**Kick-off: square media bottle, 500 mL**

Cell-culture labs want a disposable square bottle with a screw cap to store, sample and pour media, sera and buffers. It must pack closely in refrigerators. We expect to sell 1,000,000 a year.

- **Contents:** 500 mL, with at least 100 mL free above the top mark for swirling and freezing. Marks every 50 mL from 100, on two opposite sides, true to 5%, with at least 15 mm for each 100 mL. Users must be able to spot clouding.
- **Size:** at most 85 mm square and 200 mm tall with its cap; at most 95 g empty.
- **Standing:** full or empty, on a 10 degree slope.
- **Neck and cap:** both to the 38-430 finish (neck crest 37.2 mm, pitch 4.23 mm, one start, right hand, 24 mm clear under the rim), since customers swap caps and filters. A 20 mm pipette must pass.
- **Closing:** takes 3.1 N m; opens in wet gloves at 2 N m or less. Tight when lying on its side.
- **Handling:** filling cells lift the full, capped bottle by its neck on a flat fork, 3 mm thick with a 38 mm slot.
- **Environment:** -40 to 50 °C, gamma sterilised at 25 to 45 kGy, wiped with 70% ethanol, used once. No adhesive, metal or rubber may touch the medium.

We blow-mould and injection-mould labware. Our blow machines take neither preforms nor calibrating pins, so a blown piece has one even wall. Our injection presses do not run PET.

---

**How wide a square**

The width settles most of the body, so I start there. Shoulder, neck and cap need about 60 mm of height. A body 60 mm wide with 1 mm walls has about 3,300 mm² inside, so 500 mL stands some 150 mm high. With the neck on top that passes 200 mm, and it leaves too little headspace. A body at the full 85 mm has 6,830 mm² inside, which gives only 14.6 mm for each 100 mL. I take 76.5 mm. Inside, that is 74.5 mm square with 8 mm corners, or 5,495 mm², so 100 mL is 18.2 mm high.

The straight wall runs to about 113 mm, where the rounding of the shoulder begins. The 500 mL mark falls at about 94 mm, and brimful the bottle holds about 700 mL. Water grows about 9% on freezing, so 500 mL needs 45 mL of the 200 mL left.

**A clear wall that a hand can squeeze**

Polypropylene is too cloudy to show early clouding. Polystyrene is clear, but it cracks easily when knocked. PET is clear and tough, so the body is PET.

Full and capped, the bottle weighs 5.7 N. A wet glove with a friction of 0.2 must press 5.7 / (2 × 0.2) = 14 N on each of two walls. For a 1 mm wall with its edges held and a stiffness of 2,500 MPa, 15 N at the middle gives about 0.0072 × 15 × 74.5² / 234 = 2.6 mm. Half the thickness would have an eighth of the bending stiffness. A 1.5 mm wall would add about 30 g to a body of some 60 g and break the mass limit. So the wall is 1 mm.

**Where to put the joint**

A blown neck would have the same even 1 mm wall. The thread would show inside as hollows that hold medium, and nothing would size the bore for a seal. The neck needs a core, and our blow machines have none.

One way out is to inject body and neck together, open at the bottom, and weld on a base. That seam would be about 290 mm long, at the heel, and always under liquid. The other way is to blow the body and inject only the neck. That seam is about 100 mm long and stays dry while the bottle stands. I choose the second.

The presses do not run PET, so the neck is a clear copolyester, the injection grade closest to it. A laser weld joins the two without adhesive. The top of the body is a cone that narrows from 34 to 30.5 mm over 4 mm of height, and the neck fits over it, flush inside and out. The cone centres the neck and gives 2π × 16.1 × 4.36 = 440 mm² of weld. At 3.1 N m the weld sees 3,100 / (440 × 16.1) = 0.44 MPa, and the thin body wall just inside it about 2 MPa in shear.

**Sealing without a liner**

A liner would be another piece and another material in contact with the medium. Instead, a thin plug hangs from the cap's roof into the mouth. Near its free end a bead of 29.3 mm enters a bore that measures 28.96 mm at that depth. The 0.34 mm of interference strains the bead by 0.34 / 29.3 = 1.2%. I hold the bead to +0.10/-0.06 and the bore to ±0.08, so the interference lies between 0.20 and 0.52 mm.

Cold is the worst case, since the polyethylene cap shrinks more than the neck. From 20 to -40 °C the loss is about 0.00011 × 60 × 29 = 0.19 mm. That leaves 0.15 mm as drawn and 0.01 mm at the worst, before any creep, so in deep cold the plug can't be relied on.

A separate ring under the roof stops on the rim, so the plug never has to act as the stop. It sits 23.5 mm above the skirt's edge, and a standard neck has 24 mm clear, so the skirt also clears the shoulder of other makers' necks. The plug still needs a 29 mm bore there. With a friction of 0.25, 3.1 N m pulls the cap down with 3,100 / 9.2 = 340 N. On the ring's 90 mm² that is 3.8 MPa.

The thread engages for two turns, or 8.5 mm. On opening, the bead leaves the mouth after about two thirds of a turn, so pressure escapes while the thread still holds. Both threads are drawn plain at 37.5 mm, with the helix called up.

**Mouth and fork**

The bore is 29 mm at the mouth and narrows by 0.5 degrees a side to 28.5 mm, so the core draws and a 20 mm pipette passes. Outside, the pouring collar narrows by 0.4 mm a side under a small lip that cuts off the last drop.

The fork needs a ledge. The support ring is 42.9 mm across its rounded edge, and its flat underside reaches past the 38 mm slot by about 2 mm a side. Under it, almost 4 mm of straight neck, 36 mm across, takes the 3 mm fork. The seated cap stays 2.5 mm above the ring.

**What the moulds ask**

At a million a year every piece is moulded. The body's mould parts through two opposite corners, so the flat walls draw without taper. A base insert forms a recess 5 mm deep, which leaves a flat rim to stand on. The vertical corners are rounded at 9 mm and the heel at 8 mm, because the wall thins most where it stretches furthest: a corner reaches 50 mm from the axis, against 18 mm at the neck. The scale ticks are 0.3 mm high with 45 degree flanks, so they release too.

One core from above gives the neck's rim and bore without a seam, a short one from below forms the socket for the cone, and two splits form thread and ring. The neck is gated in the ring's edge, away from the weld. The cap is gated in the middle of its crown and leaves an unscrewing core. Its skirt has 1 degree of draft and 64 flutes that run out at the top. Nothing is bought in.

**Putting it together**

Body, neck and cap are moulded in a clean room. The body is trimmed, and the neck is set on its cone and welded. Bore and bead are gauged. With the body in a square nest, a torque-limited chuck screws the cap home at 2 N m. Then the bottle is bagged and irradiated.

**Check against the brief**

- Contents: met, with about 200 mL free where 100 mL is asked, and 18.2 mm for each 100 mL where 15 mm is.
- Marks true to 5%: to be tested on filled samples. A wall 0.2 mm off all round shifts the top mark by about 1%.
- Clarity: to be tested after irradiation.
- Size: met, 76.5 by 77.1 mm over the ticks and 175 mm tall, within 85 by 85 by 200 mm. The flat walls stand side by side, so the bottles pack closely.
- Mass: met as drawn, 83 g against 95 g. A wall 0.2 mm thicker all round would add about 12 g and use up the margin, so the blown weight has to be controlled.
- Slope: met for tipping. Empty is worse: the centre of mass is about 86 mm up and the flat rim reaches 30 mm out, so it tips at about 19 degrees, against 10. Whether it slides isn't shown: staying put takes a friction above tan 10° = 0.18, to be measured on a wet shelf.
- 38-430 fit: missed in part. Pitch and heights agree, but the cap fits only necks with a 29 mm bore. The threads, drawn plain at 37.5 mm, must be cut to 37.2 mm on the neck and 37.6 mm in the cap. The plug and the ring that stops on the rim must give way to a polyethylene foam liner, clipped in without adhesive, that seals on the rim of any such neck; it adds a bought piece and a new test for tightness.
- Pipette: met, 28.5 mm at the narrowest.
- 3.1 N m: to be tested on weld samples; the 0.44 and 2 MPa above are under a tenth of the 30 MPa or so that PET bears in shear.
- Opening at 2 N m: missed just after a closing at 3.1 N m, which takes 340 × (9.2 - 2 × 4.23 / 2π) = 2,700 N mm to undo. Once the plastic has relaxed I expect 0.9 to 1.8 N m, to be tested in wet gloves on lined caps. I read the brief as asking the cap to bear 3.1 N m, not to be closed with it, so the chuck stops at 2 N m, which takes about 2 × 2.7 / 3.1 = 1.7 N m to undo. That reading has still to be confirmed; if users do close at 3.1 N m, the friction must fall from 0.25 to about 0.09.
- Tightness on its side: missed at -40 °C, where the plug may keep only 0.01 mm. To be tested with the liner and a closing at 2 N m, above all at -40 °C after its foam has crept. The weld is then under liquid too and needs a leak test of its own.
- Fork: met, with a ledge of at least 1.1 mm on each side when the fork sits off centre.
- Temperature, gamma and ethanol: to be tested. Polypropylene turns brittle in deep cold, and a knock could crack a frozen cap. So the cap is high-density polyethylene, tough at -40 °C but softer, and its thread needs testing at 3.1 N m.
- No adhesive, metal or rubber: met.

The price of this layout is a weld line that the medium crosses when poured. Its strength in a drop or after freezing is untried, so full bottles have to be dropped and frozen before release. The ticks carry no figures, and with no vent the bottle glugs when the mouth floods. Whether the labs need figures or a smoother pour is still to be asked.

Open point, not yet in the model that follows:

- Liner: it holds up the release. Its thickness, the groove that clips it in and the squeeze it needs on the rim have to be worked out.

design.py (build123d, millimetres) builds the pieces and their assembly, and ends with product, the parts list, where each made piece names the folder of its shop programs. Its other words: bodies: what moves as one, the first standing still; joins: how the copies of a body hold; joints: a tree, each at 0 in the pose drawn; holds_by: the pair that keeps a setting, or hand, or load; stops: copies that meet at the end of a range; order: each copy with the way it comes from, and how far; show: about six seconds of the product at work; comes_out: pulls right out; carries: the load of its use; yearly: how many are made in a year; spec: the ratings, loads, sizes and flows of such a product; tolerances: datums, sizes and fits that matter, by piece.

FILE: design.py
from functools import cache
from math import ceil, isclose, radians, tan

from build123d import *


HEIGHT = 175
DRAFT, BORE_DRAFT = 1, 0.5
TAPER, BORE_TAPER = tan(radians(DRAFT)), tan(radians(BORE_DRAFT))

# Body
WIDTH, CORNER_R, HEEL_R = 76.5, 9, 8
WALL = 1
SHOULDER_Z, SHOULDER_R = 117.5, 9
PEAK_Z, PEAK_W, PEAK_R = 137, 32, 15.5  # the shoulder's slopes run to this section, inside the neck
RECESS_D, RECESS_TOP_D, RECESS_H, RECESS_R = 45, 35, 5, 4
GATE_D, GATE_H = 8, 0.4

# Graduations, engraved in the mould: a long tick each 100 mL and a short one between, on two opposite walls
MARKS_ML = range(100, 501, 50)
TICK_X, TICK_LONG, TICK_SHORT, TICK_W, TICK_H = -11.5, 8.5, 4, 0.8, 0.3

# Cap, from the lower edge of its skirt
CAP_Z = 145.5
CAP_D, CAP_H, CAP_EDGE_R, CROWN = 42.2, HEIGHT - CAP_Z, 2, 2
BAND_H, BAND_STEP = 10, 0.15
FLUTES, FLUTE_W, FLUTE_DEPTH, FLUTE_R = 64, 1.1, 0.55, 0.3
PAD_D = 4  # flat for the gate
CAP_TOP_T, ROOF_H, ROOF_R, MOUTH_LEAD = 2, 26, 0.3, 0.8
SEAT_H, SEAT_D, SEAT_W = 23.5, 31.8, 0.9  # a ring under the roof stops on the rim, within the 24 of a 38-430 neck

# Neck: solid, with one straight bore formed on a core
FOOT_D, FOOT_R, FUNNEL_R = 36, 2.5, 6
RING_Z, RING_D, RING_TOP_D, RING_T, RING_R = 141.3, 43.5, 41, 1.7, 0.3
NECK_D, NECK_R = 33.6, 1.5
RIM_Z = CAP_Z + SEAT_H
BORE, LEAD_H, LEAD_ANGLE = 29, 0.8, 20  # mouth and plug have the same lead
LIP_H, LIP_STEP, COLLAR_H = 0.8, 0.4, 8  # the pouring collar narrows under a lip that cuts off the drop
LEAD = LEAD_H * tan(radians(LEAD_ANGLE))

# Blowing gives one even wall, so the neck, which a preform carries ready-moulded, is injected by itself
# and laser-welded all round onto a cone of the body, flush inside and out
SEAM_Z, SEAM_LAND, THROAT_Z = 138, 1, 142
THROAT_D = BORE - 2 * (RIM_Z - LEAD_H - THROAT_Z) * BORE_TAPER
SCARF = [(FOOT_D / 2, SEAM_Z), (FOOT_D / 2 - SEAM_LAND, SEAM_Z), (THROAT_D / 2 + WALL, THROAT_Z)]

# 38-430 finish, one start, right hand; neck 37.2 and cap 37.6 are both drawn plain at 37.5
THREAD_D, MINOR_D, PITCH, TURNS = 37.5, 35.2, 4.23, 2
RIDGE_W = 2.5  # the plain length takes in the ridge's own width, which adds no turn
THREAD_TOP = RIM_Z - 11.5
THREAD_END = THREAD_TOP - TURNS * PITCH - RIDGE_W
CAP_THREAD_FROM, CAP_THREAD_TO = THREAD_END - CAP_Z, THREAD_TOP + 1 - CAP_Z

# The seal: a thin plug hangs clear in the mouth, and the bead at its free end, larger than the bore, springs in
PLUG_D, PLUG_T, PLUG_TIP_T = 28.8, 0.9, 0.5
BEAD_D, BEAD_W, BEAD_DEPTH = BORE + 0.3, 0.4, 3.2  # depth: of its lower edge, under the rim
BEAD_BAND, BORE_BAND = [-0.06, 0.1], [-0.08, 0.08]  # the seal's two diameters are held closer than the rest

UP = (Align.CENTER, Align.CENTER, Align.MIN)


def flask(inset, spout, blend):
    """Body and shoulder, set in from the outside by inset, blended into a round spout of the given (r, z) profile."""
    width, lean = WIDTH - 2 * inset, 0.4 * inset  # lean: how far a corner of 45 degrees shifts along its wall
    shoulder_z = SHOULDER_Z - lean
    with BuildPart() as body:
        with BuildSketch(Plane.XY.offset(inset)):
            RectangleRounded(width, width, CORNER_R - inset)
        extrude(amount=shoulder_z - inset)
        with BuildSketch(Plane.XY.offset(shoulder_z)):
            RectangleRounded(width, width, CORNER_R - inset)
        with BuildSketch(Plane.XY.offset(PEAK_Z - lean)):
            RectangleRounded(PEAK_W - 2 * inset, PEAK_W - 2 * inset, PEAK_R - inset)
        loft(ruled=True)
        fillet(body.edges().filter_by_position(Axis.Z, shoulder_z, shoulder_z), SHOULDER_R - inset)
        fillet(body.edges().group_by(Axis.Z)[0], HEEL_R - inset)

        # Base recess
        with Locations((0, 0, inset)):
            Cone(RECESS_D / 2 + lean, RECESS_TOP_D / 2 + lean, RECESS_H, align=UP, mode=Mode.SUBTRACT)
        foot_edge, top_edge = body.edges(Select.LAST).filter_by(GeomType.CIRCLE).sort_by(Axis.Z)
        fillet(foot_edge, RECESS_R - inset)
        fillet(top_edge, RECESS_R + inset)

        # Spout
        with BuildSketch(Plane.XZ):
            Polygon((0, SHOULDER_Z), *spout, (0, THROAT_Z), align=None)
        revolve()
        fillet(body.edges(Select.NEW).filter_by_position(Axis.Z, SHOULDER_Z, PEAK_Z), blend)
    return body.part


@cache
def room():
    """What the body holds: a funnel, parallel to the welded cone, leads from the shoulder into the neck's bore."""
    slope = (SCARF[1][0] - SCARF[2][0]) / (THROAT_Z - SEAM_Z)
    return flask(WALL, [(THROAT_D / 2 + slope * (THROAT_Z - SHOULDER_Z), SHOULDER_Z), (THROAT_D / 2, THROAT_Z)], FUNNEL_R)


def level(ml):
    """The height to which so many millilitres fill the bottle."""
    z = 2 * HEEL_R
    base = split(room(), Plane.XY.offset(z), Keep.BOTTOM)
    return z + (1000 * ml - base.volume) / base.faces().sort_by(Axis.Z)[-1].area


@cache
def outside():
    """The body as the mould forms it, with the round mark in its base and the scales."""
    with BuildPart() as shape:
        add(flask(0, [(FOOT_D / 2, SHOULDER_Z), *SCARF], FOOT_R))
        with Locations((0, 0, RECESS_H - GATE_H)):
            Cone(GATE_D / 2 - 2 * GATE_H, GATE_D / 2, GATE_H, align=UP)
        for turn in (0, 180):
            with BuildSketch(Plane.XZ.rotated((0, 0, turn)).offset(WIDTH / 2)):
                for ml in MARKS_ML:
                    with Locations((TICK_X, level(ml))):
                        Rectangle(TICK_SHORT if ml % 100 else TICK_LONG, TICK_W, align=(Align.MIN, Align.CENTER))
            extrude(amount=TICK_H, taper=45)
    return shape.part


def make_bottle():
    with BuildPart() as bottle:
        add(outside())
        add(room(), mode=Mode.SUBTRACT)
    return bottle.part


def make_neck():
    root, crest, ring_top = NECK_D / 2, THREAD_D / 2, RING_Z + RING_T
    rounds = {(FOOT_D / 2, RING_Z): RING_R, (RING_D / 2, RING_Z): RING_R, (RING_TOP_D / 2, ring_top): RING_R, (root, ring_top): NECK_R}
    with BuildPart() as neck:
        with BuildSketch(Plane.XZ.shift_origin((0, 0, -SEAM_Z))) as section:
            Polygon(
                (THROAT_D / 2, THROAT_Z), *reversed(SCARF),  # welded cone
                *rounds,  # support ring
                (root, THREAD_END - (crest - root) / 2), (crest, THREAD_END), (crest, THREAD_TOP), (root, THREAD_TOP + crest - root),  # thread
                (root, RIM_Z - COLLAR_H), (root - LIP_STEP, RIM_Z - LIP_H - LIP_STEP), (root, RIM_Z - LIP_H), (root, RIM_Z),  # collar and lip
                (BORE / 2 + LEAD, RIM_Z), (BORE / 2, RIM_Z - LEAD_H), align=None)  # mouth
            for corner, radius in rounds.items():
                fillet(section.vertices().sort_by_distance(corner)[0], radius)
        revolve()
    return neck.part


def make_cap():
    eave_h = CAP_H - CROWN
    band = CAP_D / 2 - BAND_H * TAPER
    grip = band - BAND_STEP
    eave = grip - (eave_h - BAND_H) * TAPER
    root, minor = THREAD_D / 2, MINOR_D / 2
    channel = minor - (ROOF_H - CAP_THREAD_TO) * TAPER
    seat_in, seat_out, spread = (SEAT_D - SEAT_W) / 2, (SEAT_D + SEAT_W) / 2, (ROOF_H - SEAT_H) * TAPER
    plug, bead, bead_h = PLUG_D / 2, BEAD_D / 2, SEAT_H - BEAD_DEPTH
    well = plug - PLUG_T
    with BuildPart() as cap:
        with BuildSketch(Plane.XZ) as section:
            with BuildLine():
                crown = TangentArc((PAD_D / 2, CAP_H), (eave, eave_h), tangent=(1, 0))
                Polyline(
                    crown @ 1, (grip, BAND_H), (band, BAND_H), (CAP_D / 2, 0),  # skirt
                    (root + MOUTH_LEAD, 0), (root + CAP_THREAD_FROM * TAPER, MOUTH_LEAD),  # lead-in
                    (root, CAP_THREAD_FROM), (root, CAP_THREAD_TO), (minor, CAP_THREAD_TO + root - minor), (channel, ROOF_H),  # thread
                    (seat_out + spread, ROOF_H), (seat_out, SEAT_H), (seat_in, SEAT_H), (seat_in - spread, ROOF_H),  # seat ring
                    (plug, ROOF_H), (plug, bead_h + BEAD_W + LEAD_H), (bead, bead_h + BEAD_W), (bead, bead_h),  # plug and bead
                    (bead - LEAD, bead_h - LEAD_H), (bead - LEAD - PLUG_TIP_T, bead_h - LEAD_H), (well, ROOF_H))  # lead and inside
                ceiling = TangentArc((PAD_D / 2, CAP_H - CAP_TOP_T), (well, ROOF_H), tangent=(1, 0))
                Polyline(ceiling @ 0, (0, CAP_H - CAP_TOP_T), (0, CAP_H), crown @ 0)
            make_face()
            fillet([corner for corner in section.vertices() if isclose(corner.Y, ROOF_H)], ROOF_R)
            fillet(section.vertices().sort_by_distance((eave, eave_h))[0], CAP_EDGE_R)
        revolve()

        # V-shaped flutes, open at the top, lean in with the skirt
        with BuildSketch(Plane.XY.offset(BAND_H), mode=Mode.PRIVATE) as vee:
            Polygon((-FLUTE_DEPTH, 0), (FLUTE_DEPTH, -FLUTE_W), (FLUTE_DEPTH, FLUTE_W), align=None)
            fillet(vee.vertices().sort_by(Axis.X)[0], FLUTE_R)
        flute = extrude(vee.sketch, CAP_H - BAND_H, dir=(-TAPER, 0, 1), mode=Mode.PRIVATE)
        with PolarLocations(grip, FLUTES):
            add(flute, mode=Mode.SUBTRACT)
    return cap.part


if __name__ == "__main__":
    assembly = Compound(children=[
        Location((0, 0, 0)) * make_bottle(),  # Bottle-1
        Location((0, 0, SEAM_Z)) * make_neck(),  # Neck-1
        Location((0, 0, CAP_Z)) * make_cap(),  # Cap-1
    ])

NECK_THREAD = {"male": True, "d": THREAD_D, "pitch": PITCH, "from": [0, 0, THREAD_TOP - SEAM_Z], "to": [0, 0, THREAD_END - SEAM_Z]}
CAP_THREAD = {"male": False, "d": THREAD_D, "pitch": PITCH, "from": [0, 0, CAP_THREAD_FROM], "to": [0, 0, CAP_THREAD_TO]}
FREE = 360 * TURNS  # the thread lets go
LIFT = 20  # then the cap goes straight up, clear of the lip
CLEAR = 360 * ceil(SEAT_H / PITCH)
BORE_TURN = round(360 * (BEAD_DEPTH - LEAD_H) / PITCH)  # the bead is in the bore
LEAD_TURN = BORE_TURN + round(360 * (BEAD_D - BORE) / 2 * LEAD_H / LEAD / PITCH)  # the bead touches the mouth's lead
SEAT_TURN = 10  # the seat ring is loaded
CLOSE_NMM, OPEN_NMM = 2000, 1000
RAMP_NMM, DRAG_NMM, RELAXED_NMM = 770, 550, 330  # the bead: down the lead, in the bore, and after a day there
CAP_N, EMPTY_N, LIQUID_N = 0.1, 0.8, 4.9
PAIR = ["Cap-1", "Neck-1"]
BY_CAP = {"grip": "Cap-1", "at": [CAP_D / 2 - FLUTE_DEPTH, 0, CAP_Z + 2 * BAND_H], "hold": "Bottle-1"}
ON_SEAL = {"joint": "cap", "by": [PAIR], "source": "peaks: torque table for 38-430 caps of other makes, scaled to a closing at 2 N m; plug: worked for stiffer PP; relaxation: estimated"}
IN_AIR = {"mate": "bottle neck", "by": [], "source": "worked"}
BY_BODY = {"grip": "Bottle-1", "at": [WIDTH / 2, 0, SHOULDER_Z / 2], "source": "worked"}

product = {
    "name": "Square PET media bottle, 500 mL",
    "yearly": 1000000,
    "pieces": {
        "Bottle": {"folder": "bottle", "material": "PET", "finish": "clear"},
        "Neck": {"folder": "neck", "material": "copolyester", "finish": "clear", "threads": [NECK_THREAD]},
        "Cap": {"folder": "cap", "material": "HDPE", "finish": "white plastic", "threads": [CAP_THREAD]},
    },
    "bodies": {"bottle": ["Bottle-1", "Neck-1"], "cap": ["Cap-1"]},
    "joins": [["Neck-1", "Bottle-1", "weld"]],
    "joints": [{"name": "cap", "type": "screw", "on": "bottle", "moves": "cap", "at": [0, 0, RIM_Z], "axis": [0, 0, 1],
                "pitch": PITCH, "range": [0, CLEAR], "comes_out": True, "holds_by": PAIR}],
    "stops": [{"joint": "cap", "at": 0, "between": PAIR}],
    "order": [{"put": ["Bottle-1"]}, {"put": ["Neck-1"], "from": [0, 0, 1], "travel": 10},
              {"put": ["Cap-1"], "from": [0, 0, 1], "travel": SEAT_H + 5}],
    "show": [{"move": {"cap": FREE}, "seconds": 1.8}, {"move": {"cap": CLEAR}, "seconds": 1.2},
             {"move": {"cap": FREE}, "seconds": 1.2}, {"move": {"cap": 0}, "seconds": 1.8}],
    "tolerances": {
        "Cap": {"features": [{"at": [BEAD_D / 2, 0, SEAT_H - BEAD_DEPTH + BEAD_W / 2], "size": BEAD_BAND}]},
        "Neck": {"features": [{"at": [0, 0, RIM_Z - SEAM_Z - BEAD_DEPTH], "d": (BORE + THROAT_D) / 2, "size": BORE_BAND}]},  # on the bore's mean diameter
    },
    "carries": [{"on": ["Bottle-1"], "newtons": LIQUID_N}],  # 500 mL of water, as a weight
    "spec": {
        "size": [WIDTH, WIDTH + 2 * TICK_H, HEIGHT],
        "grams": 83,
        "mates": [["Neck-1", "38-430 neck"], ["Cap-1", "38-430 cap"]],
        "wetted": ["Bottle-1", "Neck-1", "Cap-1"],
        "meets": ["water", "ethanol"],
        "range_c": [-40, 50],
        "loads": [{"joint": "cap", "newton_metres": 3.1}],
        "flows": [{"of": "water", "in": [0, 0, SHOULDER_Z], "out": [(NECK_D + MINOR_D) / 4, 0, RIM_Z - 4], "open": {"cap": CLEAR}, "shut": {"cap": 0}}],
        "acts": [
            {"act": "lift", **BY_BODY, "mate": "bench", "from": 0, "to": 100, "by": [], "curve": [[0, 0], [1, EMPTY_N], [100, EMPTY_N]]},
            {"act": "screw cap open", **BY_CAP, **ON_SEAL, "from": 0, "to": FREE,
             "curve": [[0, OPEN_NMM], [SEAT_TURN, RELAXED_NMM], [BORE_TURN, RELAXED_NMM], [LEAD_TURN, 20], [FREE, 10]]},
            {"act": "take cap off", **BY_CAP, **IN_AIR, "from": 0, "to": LIFT, "curve": [[0, CAP_N], [LIFT, CAP_N]]},
            {"act": "pour", **BY_BODY, "mate": "receiving flask", "from": 0, "to": 120, "by": ["weight of the liquid"],
             "curve": [[0, 0], [30, -6], [60, 3], [80, 27], [90, 24], [120, 12]]},  # degrees of tilt, N mm about the grip
            {"act": "put cap on", **BY_CAP, **IN_AIR, "from": LIFT, "to": 0, "curve": [[LIFT, -CAP_N], [0, -CAP_N]]},
            {"act": "screw cap close", **BY_CAP, **ON_SEAL, "from": FREE, "to": 0,
             "curve": [[FREE, 10], [LEAD_TURN, 20], [BORE_TURN + 1, RAMP_NMM], [BORE_TURN, DRAG_NMM], [SEAT_TURN, DRAG_NMM], [0, CLOSE_NMM]]},
            {"act": "carry full", **BY_BODY, "mate": "shelf", "from": 0, "to": 100, "by": ["weight of the liquid"],
             "curve": [[0, 0], [1, EMPTY_N + LIQUID_N], [100, EMPTY_N + LIQUID_N]]},
        ],
    },
}
